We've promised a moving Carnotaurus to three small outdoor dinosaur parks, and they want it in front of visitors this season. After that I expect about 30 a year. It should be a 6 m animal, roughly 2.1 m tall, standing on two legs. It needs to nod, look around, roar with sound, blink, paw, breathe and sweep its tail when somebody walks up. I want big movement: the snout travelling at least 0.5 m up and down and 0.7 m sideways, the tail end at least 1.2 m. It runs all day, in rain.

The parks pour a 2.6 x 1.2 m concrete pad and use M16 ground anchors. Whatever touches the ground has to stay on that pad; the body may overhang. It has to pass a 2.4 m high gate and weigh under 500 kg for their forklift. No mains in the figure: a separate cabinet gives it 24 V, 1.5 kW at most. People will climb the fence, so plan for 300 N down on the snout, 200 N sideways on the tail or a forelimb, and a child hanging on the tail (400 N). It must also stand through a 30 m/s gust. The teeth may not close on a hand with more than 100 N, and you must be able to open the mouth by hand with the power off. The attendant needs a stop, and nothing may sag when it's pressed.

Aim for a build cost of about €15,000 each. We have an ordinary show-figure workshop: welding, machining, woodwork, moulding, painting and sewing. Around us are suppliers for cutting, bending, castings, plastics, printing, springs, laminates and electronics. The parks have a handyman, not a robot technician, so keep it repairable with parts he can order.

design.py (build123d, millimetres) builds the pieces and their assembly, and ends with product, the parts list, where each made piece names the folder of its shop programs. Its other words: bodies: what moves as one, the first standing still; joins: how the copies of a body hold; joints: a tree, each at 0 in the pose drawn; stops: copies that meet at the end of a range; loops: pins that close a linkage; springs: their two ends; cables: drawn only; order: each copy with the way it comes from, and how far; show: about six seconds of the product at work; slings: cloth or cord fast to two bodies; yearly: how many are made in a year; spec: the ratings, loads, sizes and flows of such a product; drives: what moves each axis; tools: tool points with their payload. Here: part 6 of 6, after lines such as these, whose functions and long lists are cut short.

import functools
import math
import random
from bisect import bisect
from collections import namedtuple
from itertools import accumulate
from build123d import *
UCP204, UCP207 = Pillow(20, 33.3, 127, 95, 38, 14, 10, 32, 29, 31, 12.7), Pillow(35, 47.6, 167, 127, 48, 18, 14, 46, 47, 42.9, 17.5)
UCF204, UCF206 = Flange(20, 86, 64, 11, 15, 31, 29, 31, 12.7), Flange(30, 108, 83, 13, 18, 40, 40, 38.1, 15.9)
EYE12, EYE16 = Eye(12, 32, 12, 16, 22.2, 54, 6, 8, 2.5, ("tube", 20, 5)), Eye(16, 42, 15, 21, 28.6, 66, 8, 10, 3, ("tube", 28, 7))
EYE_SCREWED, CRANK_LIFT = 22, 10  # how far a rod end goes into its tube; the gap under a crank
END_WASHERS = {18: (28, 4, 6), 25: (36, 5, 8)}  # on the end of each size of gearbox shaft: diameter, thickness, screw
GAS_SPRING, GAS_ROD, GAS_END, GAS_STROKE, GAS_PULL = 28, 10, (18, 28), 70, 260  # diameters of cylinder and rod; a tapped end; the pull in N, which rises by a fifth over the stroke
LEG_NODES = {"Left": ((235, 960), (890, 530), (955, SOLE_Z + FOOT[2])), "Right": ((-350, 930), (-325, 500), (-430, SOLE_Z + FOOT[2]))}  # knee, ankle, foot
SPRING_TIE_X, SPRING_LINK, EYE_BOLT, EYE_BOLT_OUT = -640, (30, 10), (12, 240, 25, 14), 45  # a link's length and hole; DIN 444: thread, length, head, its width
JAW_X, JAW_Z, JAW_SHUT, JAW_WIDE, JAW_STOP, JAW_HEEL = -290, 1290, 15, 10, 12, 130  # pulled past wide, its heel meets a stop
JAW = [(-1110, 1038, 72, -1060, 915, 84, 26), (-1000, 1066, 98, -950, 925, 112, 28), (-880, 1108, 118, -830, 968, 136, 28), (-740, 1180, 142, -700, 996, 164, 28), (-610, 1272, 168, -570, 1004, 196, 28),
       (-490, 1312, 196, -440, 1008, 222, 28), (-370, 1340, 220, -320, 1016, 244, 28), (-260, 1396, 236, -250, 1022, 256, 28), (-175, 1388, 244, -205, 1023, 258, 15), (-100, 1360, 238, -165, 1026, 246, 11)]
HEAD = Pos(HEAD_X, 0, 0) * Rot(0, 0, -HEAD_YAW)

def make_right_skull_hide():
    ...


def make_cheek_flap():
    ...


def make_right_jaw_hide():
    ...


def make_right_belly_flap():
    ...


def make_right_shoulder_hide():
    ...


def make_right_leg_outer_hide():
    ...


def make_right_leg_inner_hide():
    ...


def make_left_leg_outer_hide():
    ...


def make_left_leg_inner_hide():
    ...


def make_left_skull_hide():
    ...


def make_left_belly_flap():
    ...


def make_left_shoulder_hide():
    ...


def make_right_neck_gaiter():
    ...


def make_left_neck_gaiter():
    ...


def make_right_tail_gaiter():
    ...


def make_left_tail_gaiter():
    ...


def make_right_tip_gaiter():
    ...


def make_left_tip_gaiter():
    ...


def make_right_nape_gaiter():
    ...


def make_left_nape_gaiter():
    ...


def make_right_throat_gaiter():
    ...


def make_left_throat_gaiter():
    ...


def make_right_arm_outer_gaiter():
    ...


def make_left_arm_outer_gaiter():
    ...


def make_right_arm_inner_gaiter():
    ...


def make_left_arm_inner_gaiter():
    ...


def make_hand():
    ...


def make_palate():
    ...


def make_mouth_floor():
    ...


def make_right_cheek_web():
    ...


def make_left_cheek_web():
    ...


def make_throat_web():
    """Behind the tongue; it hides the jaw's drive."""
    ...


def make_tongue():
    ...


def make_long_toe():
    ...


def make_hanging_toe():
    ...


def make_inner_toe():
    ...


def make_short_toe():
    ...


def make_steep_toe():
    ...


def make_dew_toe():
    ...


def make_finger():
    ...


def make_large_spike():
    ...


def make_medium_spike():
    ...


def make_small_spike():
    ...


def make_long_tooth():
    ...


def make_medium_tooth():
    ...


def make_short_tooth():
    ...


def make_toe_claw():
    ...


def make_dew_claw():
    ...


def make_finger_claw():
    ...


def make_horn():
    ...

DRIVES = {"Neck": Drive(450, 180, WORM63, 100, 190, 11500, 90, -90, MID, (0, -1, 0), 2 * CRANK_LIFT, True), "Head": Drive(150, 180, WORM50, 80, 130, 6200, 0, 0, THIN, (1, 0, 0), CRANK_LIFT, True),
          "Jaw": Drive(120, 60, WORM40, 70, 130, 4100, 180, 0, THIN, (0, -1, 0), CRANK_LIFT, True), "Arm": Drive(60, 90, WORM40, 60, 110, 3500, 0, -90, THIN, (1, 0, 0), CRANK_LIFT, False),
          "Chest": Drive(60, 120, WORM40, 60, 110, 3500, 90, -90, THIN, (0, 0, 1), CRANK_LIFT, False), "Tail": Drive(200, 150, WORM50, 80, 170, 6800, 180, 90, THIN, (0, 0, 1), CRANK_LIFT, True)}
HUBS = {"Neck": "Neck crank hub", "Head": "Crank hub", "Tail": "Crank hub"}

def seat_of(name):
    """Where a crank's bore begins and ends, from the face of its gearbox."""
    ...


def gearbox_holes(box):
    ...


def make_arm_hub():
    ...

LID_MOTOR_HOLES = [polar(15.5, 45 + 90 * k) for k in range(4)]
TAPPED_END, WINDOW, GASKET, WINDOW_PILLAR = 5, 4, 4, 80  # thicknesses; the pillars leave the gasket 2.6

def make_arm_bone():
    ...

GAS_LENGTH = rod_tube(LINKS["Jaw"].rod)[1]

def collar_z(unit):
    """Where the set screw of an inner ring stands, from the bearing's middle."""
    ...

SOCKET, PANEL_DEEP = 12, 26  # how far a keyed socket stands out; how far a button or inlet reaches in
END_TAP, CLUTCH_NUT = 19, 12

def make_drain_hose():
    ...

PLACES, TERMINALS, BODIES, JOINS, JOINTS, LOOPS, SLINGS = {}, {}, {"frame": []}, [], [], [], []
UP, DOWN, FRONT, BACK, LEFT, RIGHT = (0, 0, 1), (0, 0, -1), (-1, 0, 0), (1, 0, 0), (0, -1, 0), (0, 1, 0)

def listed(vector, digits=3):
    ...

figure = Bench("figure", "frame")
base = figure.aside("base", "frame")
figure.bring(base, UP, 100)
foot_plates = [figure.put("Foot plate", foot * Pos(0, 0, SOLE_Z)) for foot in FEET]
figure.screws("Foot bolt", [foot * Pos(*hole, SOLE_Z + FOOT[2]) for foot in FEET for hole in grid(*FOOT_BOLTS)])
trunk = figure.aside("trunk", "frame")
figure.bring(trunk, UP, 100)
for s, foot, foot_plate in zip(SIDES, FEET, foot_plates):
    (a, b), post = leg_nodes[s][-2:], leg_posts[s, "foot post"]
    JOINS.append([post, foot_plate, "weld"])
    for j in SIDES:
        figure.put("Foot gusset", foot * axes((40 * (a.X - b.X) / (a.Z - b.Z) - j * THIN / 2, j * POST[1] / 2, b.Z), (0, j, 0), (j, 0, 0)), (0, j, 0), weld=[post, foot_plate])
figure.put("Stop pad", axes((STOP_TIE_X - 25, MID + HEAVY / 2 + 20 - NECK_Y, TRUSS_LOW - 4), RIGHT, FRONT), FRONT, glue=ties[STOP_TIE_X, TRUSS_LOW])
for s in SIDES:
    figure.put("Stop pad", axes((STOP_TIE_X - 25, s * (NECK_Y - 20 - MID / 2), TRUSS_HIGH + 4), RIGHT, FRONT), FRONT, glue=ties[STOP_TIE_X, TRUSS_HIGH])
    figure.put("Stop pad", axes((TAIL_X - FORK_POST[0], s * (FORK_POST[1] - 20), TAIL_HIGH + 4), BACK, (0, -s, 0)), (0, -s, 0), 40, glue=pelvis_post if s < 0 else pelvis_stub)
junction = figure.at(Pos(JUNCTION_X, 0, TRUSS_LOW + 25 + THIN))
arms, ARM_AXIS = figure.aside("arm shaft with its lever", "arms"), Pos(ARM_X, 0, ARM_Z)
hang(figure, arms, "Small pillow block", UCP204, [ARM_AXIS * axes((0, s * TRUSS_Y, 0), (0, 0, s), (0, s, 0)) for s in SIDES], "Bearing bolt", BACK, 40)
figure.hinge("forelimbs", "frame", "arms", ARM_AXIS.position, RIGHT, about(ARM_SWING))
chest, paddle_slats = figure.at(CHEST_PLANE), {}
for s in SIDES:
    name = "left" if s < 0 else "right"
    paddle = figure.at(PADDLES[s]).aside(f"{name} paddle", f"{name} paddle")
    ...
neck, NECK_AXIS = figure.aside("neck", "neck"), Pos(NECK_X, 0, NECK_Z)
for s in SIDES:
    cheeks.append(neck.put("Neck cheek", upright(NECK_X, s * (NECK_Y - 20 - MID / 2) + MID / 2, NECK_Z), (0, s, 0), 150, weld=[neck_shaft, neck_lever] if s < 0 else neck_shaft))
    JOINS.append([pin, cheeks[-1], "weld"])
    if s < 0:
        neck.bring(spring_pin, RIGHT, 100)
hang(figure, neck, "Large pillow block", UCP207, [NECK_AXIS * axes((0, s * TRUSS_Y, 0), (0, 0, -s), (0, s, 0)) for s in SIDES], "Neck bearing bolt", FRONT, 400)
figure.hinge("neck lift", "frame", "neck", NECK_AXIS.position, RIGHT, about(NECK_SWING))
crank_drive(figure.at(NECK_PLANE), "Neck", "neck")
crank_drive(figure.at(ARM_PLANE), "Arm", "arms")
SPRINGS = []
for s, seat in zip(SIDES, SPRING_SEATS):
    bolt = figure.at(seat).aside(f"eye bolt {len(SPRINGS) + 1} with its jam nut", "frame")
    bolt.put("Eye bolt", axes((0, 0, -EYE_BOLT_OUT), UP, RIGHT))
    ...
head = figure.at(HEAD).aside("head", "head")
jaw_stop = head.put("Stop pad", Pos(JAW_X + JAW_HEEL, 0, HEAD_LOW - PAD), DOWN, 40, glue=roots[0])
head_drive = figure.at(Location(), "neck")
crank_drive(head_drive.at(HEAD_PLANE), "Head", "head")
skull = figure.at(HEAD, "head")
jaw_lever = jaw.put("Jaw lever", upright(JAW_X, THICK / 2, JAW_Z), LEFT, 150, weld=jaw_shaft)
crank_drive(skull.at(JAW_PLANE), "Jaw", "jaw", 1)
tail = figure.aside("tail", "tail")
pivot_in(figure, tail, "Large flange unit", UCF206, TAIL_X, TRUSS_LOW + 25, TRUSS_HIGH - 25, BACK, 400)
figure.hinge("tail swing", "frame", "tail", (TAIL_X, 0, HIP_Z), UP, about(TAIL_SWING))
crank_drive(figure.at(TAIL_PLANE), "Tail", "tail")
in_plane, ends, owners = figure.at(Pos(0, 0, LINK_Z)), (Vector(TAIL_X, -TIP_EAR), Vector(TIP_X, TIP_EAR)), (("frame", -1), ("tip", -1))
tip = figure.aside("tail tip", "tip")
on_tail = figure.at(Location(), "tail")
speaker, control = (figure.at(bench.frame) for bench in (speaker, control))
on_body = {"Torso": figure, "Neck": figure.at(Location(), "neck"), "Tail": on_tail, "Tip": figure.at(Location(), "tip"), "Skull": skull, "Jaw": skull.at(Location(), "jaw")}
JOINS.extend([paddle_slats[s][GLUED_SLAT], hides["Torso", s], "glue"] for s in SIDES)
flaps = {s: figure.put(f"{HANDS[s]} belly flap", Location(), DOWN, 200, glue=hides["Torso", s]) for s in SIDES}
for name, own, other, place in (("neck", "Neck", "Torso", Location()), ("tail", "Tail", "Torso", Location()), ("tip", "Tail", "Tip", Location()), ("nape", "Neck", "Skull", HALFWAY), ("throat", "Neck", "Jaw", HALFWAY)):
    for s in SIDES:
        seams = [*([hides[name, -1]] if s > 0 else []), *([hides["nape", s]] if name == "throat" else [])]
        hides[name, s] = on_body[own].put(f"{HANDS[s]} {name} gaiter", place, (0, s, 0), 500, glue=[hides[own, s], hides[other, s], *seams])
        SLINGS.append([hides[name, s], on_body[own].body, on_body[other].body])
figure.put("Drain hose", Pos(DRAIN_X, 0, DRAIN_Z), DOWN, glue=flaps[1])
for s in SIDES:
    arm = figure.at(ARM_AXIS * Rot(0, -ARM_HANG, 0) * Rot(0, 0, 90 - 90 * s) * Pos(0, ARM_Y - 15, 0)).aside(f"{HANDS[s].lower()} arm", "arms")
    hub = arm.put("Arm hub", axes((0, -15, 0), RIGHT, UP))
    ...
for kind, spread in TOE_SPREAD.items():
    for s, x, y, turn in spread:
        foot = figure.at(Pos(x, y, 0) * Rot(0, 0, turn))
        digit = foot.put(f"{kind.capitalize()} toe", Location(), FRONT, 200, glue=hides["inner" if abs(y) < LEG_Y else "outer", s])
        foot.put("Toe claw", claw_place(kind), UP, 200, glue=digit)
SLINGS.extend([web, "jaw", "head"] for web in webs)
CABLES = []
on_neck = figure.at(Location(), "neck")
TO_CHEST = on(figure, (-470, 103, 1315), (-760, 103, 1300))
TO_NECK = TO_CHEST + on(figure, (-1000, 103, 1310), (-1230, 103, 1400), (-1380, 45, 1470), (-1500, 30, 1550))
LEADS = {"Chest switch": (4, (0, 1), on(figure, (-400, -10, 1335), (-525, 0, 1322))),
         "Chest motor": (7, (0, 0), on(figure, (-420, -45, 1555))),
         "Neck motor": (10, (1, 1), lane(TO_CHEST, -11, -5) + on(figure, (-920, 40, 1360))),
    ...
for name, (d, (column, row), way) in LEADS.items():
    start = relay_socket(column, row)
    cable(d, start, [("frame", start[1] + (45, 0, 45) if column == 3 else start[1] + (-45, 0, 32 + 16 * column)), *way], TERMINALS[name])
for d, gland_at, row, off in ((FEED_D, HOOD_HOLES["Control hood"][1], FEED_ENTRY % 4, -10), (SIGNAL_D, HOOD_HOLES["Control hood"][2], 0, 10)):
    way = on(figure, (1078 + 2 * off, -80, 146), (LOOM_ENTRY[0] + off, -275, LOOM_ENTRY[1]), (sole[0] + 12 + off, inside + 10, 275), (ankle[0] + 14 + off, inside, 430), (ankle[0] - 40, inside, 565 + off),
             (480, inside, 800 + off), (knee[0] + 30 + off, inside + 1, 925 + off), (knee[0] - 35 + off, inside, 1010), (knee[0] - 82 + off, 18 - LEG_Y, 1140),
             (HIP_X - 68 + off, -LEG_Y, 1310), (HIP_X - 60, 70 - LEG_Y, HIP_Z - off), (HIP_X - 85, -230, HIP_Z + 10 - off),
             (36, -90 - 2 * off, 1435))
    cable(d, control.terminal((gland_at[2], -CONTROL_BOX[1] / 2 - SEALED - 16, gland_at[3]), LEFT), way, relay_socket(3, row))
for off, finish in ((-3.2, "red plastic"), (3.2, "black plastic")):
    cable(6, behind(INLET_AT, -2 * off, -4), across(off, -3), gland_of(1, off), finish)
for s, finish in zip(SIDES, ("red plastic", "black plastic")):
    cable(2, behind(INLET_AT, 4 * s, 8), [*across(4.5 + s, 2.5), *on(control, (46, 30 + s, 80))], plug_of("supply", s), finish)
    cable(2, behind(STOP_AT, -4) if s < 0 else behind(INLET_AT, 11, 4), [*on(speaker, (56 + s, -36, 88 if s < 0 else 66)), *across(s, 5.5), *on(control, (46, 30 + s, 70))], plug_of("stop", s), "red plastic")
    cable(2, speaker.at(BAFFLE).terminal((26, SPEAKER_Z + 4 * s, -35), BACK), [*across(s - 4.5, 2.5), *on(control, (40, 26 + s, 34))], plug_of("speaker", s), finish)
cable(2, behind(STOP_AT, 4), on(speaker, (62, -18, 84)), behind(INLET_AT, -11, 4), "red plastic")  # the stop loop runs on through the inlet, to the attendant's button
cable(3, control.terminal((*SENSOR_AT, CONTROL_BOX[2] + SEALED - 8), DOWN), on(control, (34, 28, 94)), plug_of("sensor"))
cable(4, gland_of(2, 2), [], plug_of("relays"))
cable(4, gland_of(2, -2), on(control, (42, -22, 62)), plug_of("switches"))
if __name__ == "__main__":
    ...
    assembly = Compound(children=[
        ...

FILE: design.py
        *[place * piece for piece in [make_right_jaw_hide()] for place in PLACES["Right jaw hide"]],  # Right jaw hide
        *[place * piece for piece in [make_left_skull_hide()] for place in PLACES["Left skull hide"]],  # Left skull hide
        *[place * piece for piece in [make_right_skull_hide()] for place in PLACES["Right skull hide"]],  # Right skull hide
        *[place * piece for piece in [make_left_belly_flap()] for place in PLACES["Left belly flap"]],  # Left belly flap
        *[place * piece for piece in [make_right_belly_flap()] for place in PLACES["Right belly flap"]],  # Right belly flap
        *[place * piece for piece in [make_cheek_flap()] for place in PLACES["Cheek flap"]],  # Cheek flap
        *[place * piece for piece in [make_left_neck_gaiter()] for place in PLACES["Left neck gaiter"]],  # Left neck gaiter
        *[place * piece for piece in [make_right_neck_gaiter()] for place in PLACES["Right neck gaiter"]],  # Right neck gaiter
        *[place * piece for piece in [make_left_tail_gaiter()] for place in PLACES["Left tail gaiter"]],  # Left tail gaiter
        *[place * piece for piece in [make_right_tail_gaiter()] for place in PLACES["Right tail gaiter"]],  # Right tail gaiter
        *[place * piece for piece in [make_left_tip_gaiter()] for place in PLACES["Left tip gaiter"]],  # Left tip gaiter
        *[place * piece for piece in [make_right_tip_gaiter()] for place in PLACES["Right tip gaiter"]],  # Right tip gaiter
        *[place * piece for piece in [make_left_nape_gaiter()] for place in PLACES["Left nape gaiter"]],  # Left nape gaiter
        *[place * piece for piece in [make_right_nape_gaiter()] for place in PLACES["Right nape gaiter"]],  # Right nape gaiter
        *[place * piece for piece in [make_left_throat_gaiter()] for place in PLACES["Left throat gaiter"]],  # Left throat gaiter
        *[place * piece for piece in [make_right_throat_gaiter()] for place in PLACES["Right throat gaiter"]],  # Right throat gaiter
        *[place * piece for piece in [make_drain_hose()] for place in PLACES["Drain hose"]],  # Drain hose
        *[place * piece for piece in [make_arm_hub()] for place in PLACES["Arm hub"]],  # Arm hub
        *[place * piece for piece in [make_arm_bone()] for place in PLACES["Arm bone"]],  # Arm bone
        *[place * piece for piece in [make_left_shoulder_hide()] for place in PLACES["Left shoulder hide"]],  # Left shoulder hide
        *[place * piece for piece in [make_hand()] for place in PLACES["Hand"]],  # Hand
        *[place * piece for piece in [make_left_arm_outer_gaiter()] for place in PLACES["Left arm outer gaiter"]],  # Left arm outer gaiter
        *[place * piece for piece in [make_left_arm_inner_gaiter()] for place in PLACES["Left arm inner gaiter"]],  # Left arm inner gaiter
        *[place * piece for piece in [make_finger()] for place in PLACES["Finger"]],  # Finger
        *[place * piece for piece in [make_finger_claw()] for place in PLACES["Finger claw"]],  # Finger claw
        *[place * piece for piece in [make_left_leg_outer_hide()] for place in PLACES["Left leg outer hide"]],  # Left leg outer hide
        *[place * piece for piece in [make_left_leg_inner_hide()] for place in PLACES["Left leg inner hide"]],  # Left leg inner hide
        *[place * piece for piece in [make_dew_toe()] for place in PLACES["Dew toe"]],  # Dew toe
        *[place * piece for piece in [make_dew_claw()] for place in PLACES["Dew claw"]],  # Dew claw
        *[place * piece for piece in [make_right_shoulder_hide()] for place in PLACES["Right shoulder hide"]],  # Right shoulder hide
        *[place * piece for piece in [make_right_arm_outer_gaiter()] for place in PLACES["Right arm outer gaiter"]],  # Right arm outer gaiter
        *[place * piece for piece in [make_right_arm_inner_gaiter()] for place in PLACES["Right arm inner gaiter"]],  # Right arm inner gaiter
        *[place * piece for piece in [make_right_leg_outer_hide()] for place in PLACES["Right leg outer hide"]],  # Right leg outer hide
        *[place * piece for piece in [make_right_leg_inner_hide()] for place in PLACES["Right leg inner hide"]],  # Right leg inner hide
        *[place * piece for piece in [make_long_toe()] for place in PLACES["Long toe"]],  # Long toe
        *[place * piece for piece in [make_toe_claw()] for place in PLACES["Toe claw"]],  # Toe claw
        *[place * piece for piece in [make_hanging_toe()] for place in PLACES["Hanging toe"]],  # Hanging toe
        *[place * piece for piece in [make_short_toe()] for place in PLACES["Short toe"]],  # Short toe
        *[place * piece for piece in [make_inner_toe()] for place in PLACES["Inner toe"]],  # Inner toe
        *[place * piece for piece in [make_steep_toe()] for place in PLACES["Steep toe"]],  # Steep toe
        *[place * piece for piece in [make_palate()] for place in PLACES["Palate"]],  # Palate
        *[place * piece for piece in [make_mouth_floor()] for place in PLACES["Mouth floor"]],  # Mouth floor
        *[place * piece for piece in [make_tongue()] for place in PLACES["Tongue"]],  # Tongue
        *[place * piece for piece in [make_left_cheek_web()] for place in PLACES["Left cheek web"]],  # Left cheek web
        *[place * piece for piece in [make_right_cheek_web()] for place in PLACES["Right cheek web"]],  # Right cheek web
        *[place * piece for piece in [make_throat_web()] for place in PLACES["Throat web"]],  # Throat web
        *[place * piece for piece in [make_long_tooth()] for place in PLACES["Long tooth"]],  # Long tooth
        *[place * piece for piece in [make_medium_tooth()] for place in PLACES["Medium tooth"]],  # Medium tooth
        *[place * piece for piece in [make_short_tooth()] for place in PLACES["Short tooth"]],  # Short tooth
        *[place * piece for piece in [make_horn()] for place in PLACES["Horn"]],  # Horn
        *[place * piece for piece in [make_large_spike()] for place in PLACES["Large spike"]],  # Large spike
        *[place * piece for piece in [make_medium_spike()] for place in PLACES["Medium spike"]],  # Medium spike
        *[place * piece for piece in [make_small_spike()] for place in PLACES["Small spike"]],  # Small spike
    ])


# ================================================================ the product
PITCH = {3: 0.5, 6: 1, 8: 1.25, 10: 1.5, 12: 1.75, 16: 2}


def thread(d, start, end, male=False, pitch=None):
    return {"male": male, "d": d, "pitch": pitch or PITCH[d], "from": list(start), "to": list(end)}


def collar_thread(unit):
    return thread(6, (0, unit.ring / 2, collar_z(unit)), (0, unit.shaft / 2, collar_z(unit)))


def gearbox_threads(name):
    box = DRIVES[name].box
    return [thread(box.screw, at, at - Vector(0, 0, 2 * box.screw + 2)) for at in gearbox_holes(box)]


def end_thread(name):
    top = seat_of(name)[1] - 1
    return thread(END_WASHERS[DRIVES[name].box.shaft][2], (0, 0, top), (0, 0, top - END_TAP))


def motor_name(name):
    drive = DRIVES[name]
    return f"DC worm gear motor 24 V {drive.watts} W, {drive.ratio}:1, size {drive.box.centres}, IP65" + f", with torque limiter set to {drive.box.torque} N m" * drive.clutch


GAS_NAME = f"gas traction spring {GAS_ROD}/{GAS_SPRING}, {GAS_PULL} N, stroke {GAS_STROKE}, with M12 female ends"
BOUGHT = {
    "Foot bolt": {"bought": "ISO4017 M16x30"},
    "Pin washer": {"bought": "ISO7089 M12"},
    "Neck pin washer": {"bought": "ISO7089 M16"},
    "Bearing washer": {"bought": "ISO7089 M10"},
    "Bearing bolt": {"bought": "ISO4017 M10x25"},
    "Neck bearing bolt": {"bought": "ISO4017 M14x35"},
    "Gearbox screw M6": {"bought": "ISO4762 M6x16"},
    "Gearbox screw M8": {"bought": "ISO4762 M8x20"},
    "Pin screw": {"bought": "ISO4762 M12x40"},
    "Neck pin screw": {"bought": "ISO4762 M16x50"},

    "Switch screw": {"bought": "ISO4762 M3x30"},
    "Lid switch screw": {"bought": "ISO4762 M3x20"},
    "Small screw": {"bought": "ISO4762 M3x10"},
    "Speaker screw": {"bought": "ISO4762 M4x10"},
    "Relay box screw": {"bought": "ISO4762 M6x10"},
    "Bearing set screw": {"bought": "ISO4026 M6x6"},
    "Neck switch screw": {"bought": "ISO4762 M3x40"},
    "End screw M6": {"bought": "ISO10642 M6x16"},
    "End screw M8": {"bought": "ISO10642 M8x20"},
    "End washer M6": {"bought": "countersunk shaft end washer 28 x 4 for M6", "material": "steel", "finish": "zinc steel"},
    "End washer M8": {"bought": "countersunk shaft end washer 36 x 5 for M8", "material": "steel", "finish": "zinc steel"},
    "Eye bolt": {"bought": "eye bolt DIN 444 LB M12x240, 8.8", "material": "steel", "finish": "zinc steel", "threads": [thread(12, (EYE_BOLT[2] / 2 + 4, 0, 0), (EYE_BOLT[1], 0, 0), True)]},
    "Eye bolt nut": {"bought": "ISO4032 M12"},
    "Gas spring cylinder": {"bought": GAS_NAME, "material": "steel", "finish": "black paint", "grams": 440, "threads": [thread(12, (0, 0, 0), (EYE_SCREWED + 3, 0, 0))]},
    "Gas spring rod": {"bought": GAS_NAME, "material": "steel", "finish": "chrome", "grams": 110, "threads": [thread(12, (GAS_LENGTH, 0, 0), (GAS_LENGTH - EYE_SCREWED - 3, 0, 0))]},
    "Eccentric set screw": {"bought": "ISO4026 M8x25"},
    "Small set screw": {"bought": "ISO4026 M3x6"},
    "Jam nut": {"bought": "ISO4035 M12"},
    "Neck jam nut": {"bought": "ISO4035 M16"},
    "Paddle hinge screw": {"bought": "shoulder screw ISO 7379 12x16 M10", "material": "steel", "finish": "zinc steel", "threads": [thread(10, (0, 0, 0), (0, 0, -16), True)]},
    "Thread insert": {"bought": "INSERT M3x6"},
    "Cross pin": {"bought": "slotted spring pin ISO 8752 6x40", "material": "spring steel", "finish": "blackened steel"},
    "Link screw": {"bought": "shoulder screw 4x4 M3", "material": "steel", "finish": "zinc steel", "threads": [thread(3, (0, 0, 0), (0, 0, -6), True)]},
    "Long link screw": {"bought": "shoulder screw 4x8 M3", "material": "steel", "finish": "zinc steel", "threads": [thread(3, (0, 0, 0), (0, 0, -6), True)]},
    "Link spacer": {"bought": "nylon spacer 4.2 x 8 x 4", "material": "PA6", "finish": "white plastic"},
    "Paddle bush": {"bought": "sintered bronze flanged bush ISO 2795 12x18x12", "material": "bronze", "finish": "bronze"},
    "Lid bush": {"bought": "sintered bronze flanged bush ISO 2795 6x10x6", "material": "bronze", "finish": "bronze"},
    "Small pillow block housing": {"bought": "pillow block bearing unit UCP204, sealed", "material": "cast iron", "finish": "#2f5d3a paint", "grams": 590},
    "Small pillow block ring": {"bought": "pillow block bearing unit UCP204, sealed", "material": "steel", "finish": "steel", "grams": 70, "threads": [collar_thread(UCP204)]},
    "Large pillow block housing": {"bought": "pillow block bearing unit UCP207, sealed", "material": "cast iron", "finish": "#2f5d3a paint", "grams": 1350},
    "Large pillow block ring": {"bought": "pillow block bearing unit UCP207, sealed", "material": "steel", "finish": "steel", "grams": 220, "threads": [collar_thread(UCP207)]},
    "Small flange unit housing": {"bought": "flange bearing unit UCF204, sealed", "material": "cast iron", "finish": "#2f5d3a paint", "grams": 520},
    "Small flange unit ring": {"bought": "flange bearing unit UCF204, sealed", "material": "steel", "finish": "steel", "grams": 70, "threads": [collar_thread(UCF204)]},
    "Large flange unit housing": {"bought": "flange bearing unit UCF206, sealed", "material": "cast iron", "finish": "#2f5d3a paint", "grams": 950},
    "Large flange unit ring": {"bought": "flange bearing unit UCF206, sealed", "material": "steel", "finish": "steel", "grams": 160, "threads": [collar_thread(UCF206)]},
    "Rod end": {"bought": "rod end bearing SA12T/K", "material": "steel", "finish": "zinc steel", "grams": 95, "threads": [thread(12, (EYE12.outer / 2 + 5, 0, 0), (EYE12.reach, 0, 0), True)]},
    "Rod end ball": {"bought": "rod end bearing SA12T/K", "material": "steel", "finish": "chrome", "grams": 25},
    "Neck rod end": {"bought": "rod end bearing SA16T/K", "material": "steel", "finish": "zinc steel", "grams": 180, "threads": [thread(16, (EYE16.outer / 2 + 5, 0, 0), (EYE16.reach, 0, 0), True)]},
    "Neck rod end ball": {"bought": "rod end bearing SA16T/K", "material": "steel", "finish": "chrome", "grams": 50},
    "Neck motor case": {"bought": motor_name("Neck"), "material": "aluminium", "finish": "#3d5a80 paint", "grams": DRIVES["Neck"].grams, "threads": gearbox_threads("Neck")},
    "Neck motor output": {"bought": motor_name("Neck"), "material": "steel", "finish": "steel", "grams": 1400, "threads": [end_thread("Neck")]},
    "Head motor case": {"bought": motor_name("Head"), "material": "aluminium", "finish": "#3d5a80 paint", "grams": DRIVES["Head"].grams, "threads": gearbox_threads("Head")},
    "Head motor output": {"bought": motor_name("Head"), "material": "steel", "finish": "steel", "grams": 1050, "threads": [end_thread("Head")]},
    "Jaw motor case": {"bought": motor_name("Jaw"), "material": "aluminium", "finish": "#3d5a80 paint", "grams": DRIVES["Jaw"].grams, "threads": gearbox_threads("Jaw")},
    "Jaw motor output": {"bought": motor_name("Jaw"), "material": "steel", "finish": "steel", "grams": 600, "threads": [end_thread("Jaw")]},
    "Arm motor case": {"bought": motor_name("Arm"), "material": "aluminium", "finish": "#3d5a80 paint", "grams": DRIVES["Arm"].grams, "threads": gearbox_threads("Arm")},
    "Arm motor output": {"bought": motor_name("Arm"), "material": "steel", "finish": "steel", "grams": 400, "threads": [end_thread("Arm")]},
    "Chest motor case": {"bought": motor_name("Chest"), "material": "aluminium", "finish": "#3d5a80 paint", "grams": DRIVES["Chest"].grams, "threads": gearbox_threads("Chest")},
    "Chest motor output": {"bought": motor_name("Chest"), "material": "steel", "finish": "steel", "grams": 400},
    "Tail motor case": {"bought": motor_name("Tail"), "material": "aluminium", "finish": "#3d5a80 paint", "grams": DRIVES["Tail"].grams, "threads": gearbox_threads("Tail")},
    "Tail motor output": {"bought": motor_name("Tail"), "material": "steel", "finish": "steel", "grams": 1050, "threads": [end_thread("Tail")]},
    "Lid motor case": {"bought": "DC gear motor 24 V 10 W, 60:1, 60 rpm, 37 mm, sealed", "material": "steel", "finish": "zinc steel", "grams": 260, "threads": [thread(3, at, at - Vector(0, 0, 6)) for at in LID_MOTOR_HOLES]},
    "Lid motor output": {"bought": "DC gear motor 24 V 10 W, 60:1, 60 rpm, 37 mm, sealed", "material": "steel", "finish": "steel"},
    "Home switch": {"bought": "inductive proximity switch 24 V PNP, 17x17x28, IP67", "material": "plastic", "finish": "yellow plastic", "grams": 30},
    "Relay box": {"bought": "sealed motor starter box 24 V, contactor 80 A with coil suppressor diode and 7 fused soft-start DC drivers 30 A with current limits, IP65", "material": "aluminium", "finish": "dark grey paint", "grams": 2200},
    "Loudspeaker": {"bought": "weatherproof loudspeaker 4 inch, 8 ohm, 30 W", "material": "steel", "finish": "#4a4d55 paint", "grams": 650},
    "Stop button": {"bought": "latching emergency stop button 22 mm, 24 V, IP65", "material": "plastic", "finish": "red plastic", "threads": [thread(22, (0, 0, 0), (0, 0, -PANEL_DEEP), True, 1)]},
    "Stop button nut": {"bought": "panel nut M22 x 1", "material": "plastic", "finish": "black plastic", "threads": [thread(22, (0, 0, 0), (0, 0, 4), False, 1)]},
    "Supply inlet": {"bought": "keyed panel inlet 24 V, 2 x 63 A and 4 x 10 A, IP67", "material": "plastic", "finish": "black plastic", "threads": [thread(36, (0, 0, 0), (0, 0, -PANEL_DEEP), True, 1)]},
    "Supply inlet nut": {"bought": "panel nut M36 x 1", "material": "plastic", "finish": "black plastic", "threads": [thread(36, (0, 0, 0), (0, 0, 4), False, 1)]},
    "Large gland": {"bought": "cable gland M25 x 1.5 for 13 to 18 mm", "material": "plastic", "finish": "black plastic", "threads": [thread(25, (0, 0, 0), (0, 0, -9), True, 1.5)]},
    "Large gland nut": {"bought": "gland locknut M25 x 1.5", "material": "plastic", "finish": "black plastic", "threads": [thread(25, (0, 0, 0), (0, 0, 4), False, 1.5)]},
    "Small gland": {"bought": "cable gland M16 x 1.5", "material": "plastic", "finish": "black plastic", "threads": [thread(16, (0, 0, 0), (0, 0, -9), True, 1.5)]},
    "Small gland nut": {"bought": "gland locknut M16 x 1.5", "material": "plastic", "finish": "black plastic", "threads": [thread(16, (0, 0, 0), (0, 0, 4), False, 1.5)]},
    "Window pillar": {"bought": "hexagon pillar M3 x 80, male and female", "material": "brass", "finish": "brass", "threads": [thread(3, (0, 0, 0), (0, 0, -5), True), thread(3, (0, 0, WINDOW_PILLAR), (0, 0, WINDOW_PILLAR - 7))]},
    "Window screw": {"bought": "sealing screw M3x10 with an O-ring under its head", "material": "stainless steel", "finish": "blackened steel", "threads": [thread(3, (0, 0, 0), (0, 0, -10), True)]},
    "Board pillar": {"bought": "hexagon pillar M3 x 10, male and female", "material": "brass", "finish": "brass", "threads": [thread(3, (0, 0, 0), (0, 0, -5), True), thread(3, (0, 0, 10), (0, 0, 3))]},
    "Motion sensor": {"bought": "infrared motion sensor 24 V on an M10 stalk, IP65", "material": "plastic", "finish": "black plastic", "threads": [thread(10, (0, 0, 0), (0, 0, -8), True, 1)]},
    "Motion sensor nut": {"bought": "panel nut M10 x 1", "material": "steel", "finish": "zinc steel", "threads": [thread(10, (0, 0, 0), (0, 0, 4), False, 1)]},
    "Stop button seal": {"bought": "flat EPDM sealing ring 22 x 32 x 1.5", "material": "rubber EPDM", "finish": "black rubber"},
    "Supply inlet seal": {"bought": "flat EPDM sealing ring 36 x 46 x 1.5", "material": "rubber EPDM", "finish": "black rubber"},
    "Large gland seal": {"bought": "flat EPDM sealing ring 25 x 30 x 1.5", "material": "rubber EPDM", "finish": "black rubber"},
    "Small gland seal": {"bought": "flat EPDM sealing ring 16 x 21 x 1.5", "material": "rubber EPDM", "finish": "black rubber"},
    "Motion sensor seal": {"bought": "flat EPDM sealing ring 10 x 14 x 1.5", "material": "rubber EPDM", "finish": "black rubber"},
    "Loudspeaker seal": {"bought": "flat EPDM sealing ring 100 x 116 x 1.5", "material": "rubber EPDM", "finish": "black rubber"},
    "Grommet": {"bought": "rubber grommet 24 x 19", "material": "rubber", "finish": "black rubber"},
    "Drain hose": {"bought": "rubber hose 28 x 20", "material": "rubber", "finish": "#d8c3a0 plastic"},
}
SKIN, STEEL, STRONG = "#9c7a58", "mild steel S235", "structural steel S355"
BLACK = "#1c1d22 paint"
# Material and finish by a piece's name or its last word; all else is mild steel, painted black.
KINDS = {"hide": ("foam", f"{SKIN} plastic"), "flap": ("foam", f"{SKIN} plastic"), "gaiter": ("foam", f"{SKIN} plastic"), "spike": ("foam", "#c8a67c plastic"), "Horn": ("foam", "#b99a72 plastic"),
         "toe": ("foam", f"{SKIN} plastic"), "Hand": ("foam", f"{SKIN} plastic"), "Finger": ("foam", f"{SKIN} plastic"), "claw": ("foam", "#26262b plastic"), "tooth": ("rubber", "#f0e2b0 plastic"), "Palate": ("foam", "#b8261c plastic"),
         "floor": ("foam", "#b8261c plastic"), "Tongue": ("foam", "#c8321f plastic"), "web": ("foam", "#9a1c16 plastic"), "Eye": ("resin", "#e8641c paint"), "Eyelid": ("PA12", f"{SKIN} paint"),
         "Stop pad": ("rubber EPDM", "black rubber"), "gasket": ("foam", "black rubber"), "window": ("PC", "clear"), "block": ("acetal (POM)", "black plastic"), "Control board": ("FR4", "green plastic"),
         "Neck spring": ("spring steel", BLACK), "Tip rod": ("spring steel", BLACK), "shaft": ("steel C45", BLACK), "Lid shaft": ("stainless steel 304", "stainless steel"),
         "spacer": ("alloy steel 42CrMo4", "zinc steel"), "Arm shaft": ("steel C45", "zinc steel"), **{name: (STRONG, "zinc steel") for name in ("Neck crank", "Head crank", "Tail crank", *HUBS.values())},
         **{name: (STEEL, "zinc steel") for name in ("crank", "Eccentric", "Arm lever", "Lid lever", "Lid link")},
         **{name: (STRONG, BLACK) for name in ("Side rail", "End rail", "Cross rail", "Sole gusset")},
         **{name: (STRONG, BLACK) for name in ("Hip tube", "Mitre plate", "Knee plate", "Knee brace", "Foot plate", "Tip spine", "Tip post", *(f"{side} {part} post" for side in LEG_NODES for part in ("thigh", "shin", "foot")))}}


def made(name):
    material, finish = KINDS.get(name) or KINDS.get(name.split()[-1]) or (STEEL, BLACK)
    return {"folder": name.lower().replace(" ", "_"), "material": material, "finish": finish}


AMPS = {"Neck": 18.5, "Head": 9, "Jaw": 10, "Arm": 4.5, "Chest": 4.5, "Tail": 11, "Lid": 1}  # the limit that each driver is set to, starting or stalled


def rating(name):
    """What a motor of 75% gives at its crank through gearing that loses half: at its driver's limit (peak), and at its own watts if that is less (rated).
    No peak passes what the gearbox bears."""
    watts, ratio, rpm = (10, 60, 3600) if name == "Lid" else (*DRIVES[name][:2], 1800)
    own, peak = (round(power / (rpm * math.pi / 30) * ratio / 2, 1) for power in (watts, 0.75 * 24 * AMPS[name]))
    return {"joint": f"{name.lower()} crank", "by": [f"{name} motor case-1", f"{name} motor output-1"], "rated": min(own, peak), "peak": peak, "speed": 6 * rpm / ratio}


# The drivers ramp up in 0.2 s and have no speed setting: in each second of the show a motor runs at its own speed (1, or -1 as it is wired) or rests.
CUES = {"Neck": (1,) * 6, "Head": (-1,) * 6, "Jaw": (1,) * 6, "Arm": (1,) * 6, "Chest": (0, 1, 1, 1, 1, 0), "Tail": (0, 1, 1, 1, 1, 1), "Lid": (0, 0, 1, 0, 0, 1)}

product = {
    "name": "Animatronic Carnotaurus, 6 m",
    "yearly": 30,
    "pieces": {name: BOUGHT.get(name) or made(name) for name in PLACES},
    "bodies": BODIES,
    "joins": JOINS,
    "joints": JOINTS,
    "stops": [{"joint": "jaw", "at": -JAW_STOP, "between": [jaw_lever, jaw_stop]}],
    "loops": LOOPS,
    "springs": SPRINGS,
    "slings": SLINGS,
    # Each motor turns a crank, whose rod rocks the axis: neck lift, head turn, jaw, forelimbs, both paddles, tail swing with the tail tip, and both eyelids.
    "drives": [rating(name) for name in CUES],
    "tools": [{"on": "Mouth floor-1", "at": listed((HEAD * Pos(JAW[0][0], 0, JAW[0][1])).position), "payload_kg": 0}],
    # Rails. A cabinet of its own (earthed mains, 30 mA trip, isolating transformer) feeds the inlet with two rails of 24 V, each behind its own breaker:
    # 63 A for the motors, on in 2 x 10 mm2 through an M25 gland at each end to the relay box; and 6 A for the board, which has a 3 A fuse and feeds the
    # contactor's coil, the drivers' run inputs, switches, sensor and amplifier. 5 V 1 A from the board's converter feeds the controller and the player. No mains reaches the figure.
    # Each motor has a fuse, a soft-start driver that holds its current to AMPS, and a two-core lead: neck 18.5 A on 4 mm2, tail 11 and head 9 A on 2.5, jaw 10 A on 1.5,
    # forelimbs and chest 4.5 A on 1, eyelids 1 A on 0.5. All seven stalled at once take 58.5 A. A driver that stays at its limit for a second shuts off until the next start.
    # The six worms hold the pose, so there are no brakes; there are no encoders, but a home switch at each crank.
    # The 10 mm lead carries the coil and the run inputs from the board's "relays" plug and the switches to its "switches" plug. The sensor and the loudspeaker have leads to
    # the plug of their name. The loop from the "stop" plug runs through the button on the base, and through the inlet's last two contacts to a second latching button, 1.2 m up
    # on the cabinet, which stands by the attendant in sight of the head. Either button, or pulling the plug, drops the contactor and all run inputs.
    "cables": CABLES,
    "order": figure.steps,
    # One round of the show: it nods, looks from side to side, roars three times and blinks twice; it paws throughout, and breathes and sweeps its tail once.
    "show": [{"move": {drive["joint"]: drive["speed"] * sum(cues[:second]) for name, cues in CUES.items() for drive in [rating(name)]} | {"jaw relief": 0}, "seconds": 1, "steady": True} for second in range(1, 7)],
    # Loads: a visitor who leans on the snout, or pulls at the tail or a forelimb; a child who hangs on the tail.
    "spec": {"grams": 370000, "size": [6000, None, 2100], "volts": 24, "watts": sum(drive.watts for drive in DRIVES.values()) / 0.75 + 70,
             "loads": [{"on": "Snout rail-1", "newtons": 300, "way": DOWN}, {"on": "Tip rod-1", "newtons": 200, "way": RIGHT}, {"on": "Tip rod-1", "newtons": 400, "way": DOWN},
                       {"on": "Arm bone-1", "newtons": 200, "way": LEFT}]},
}
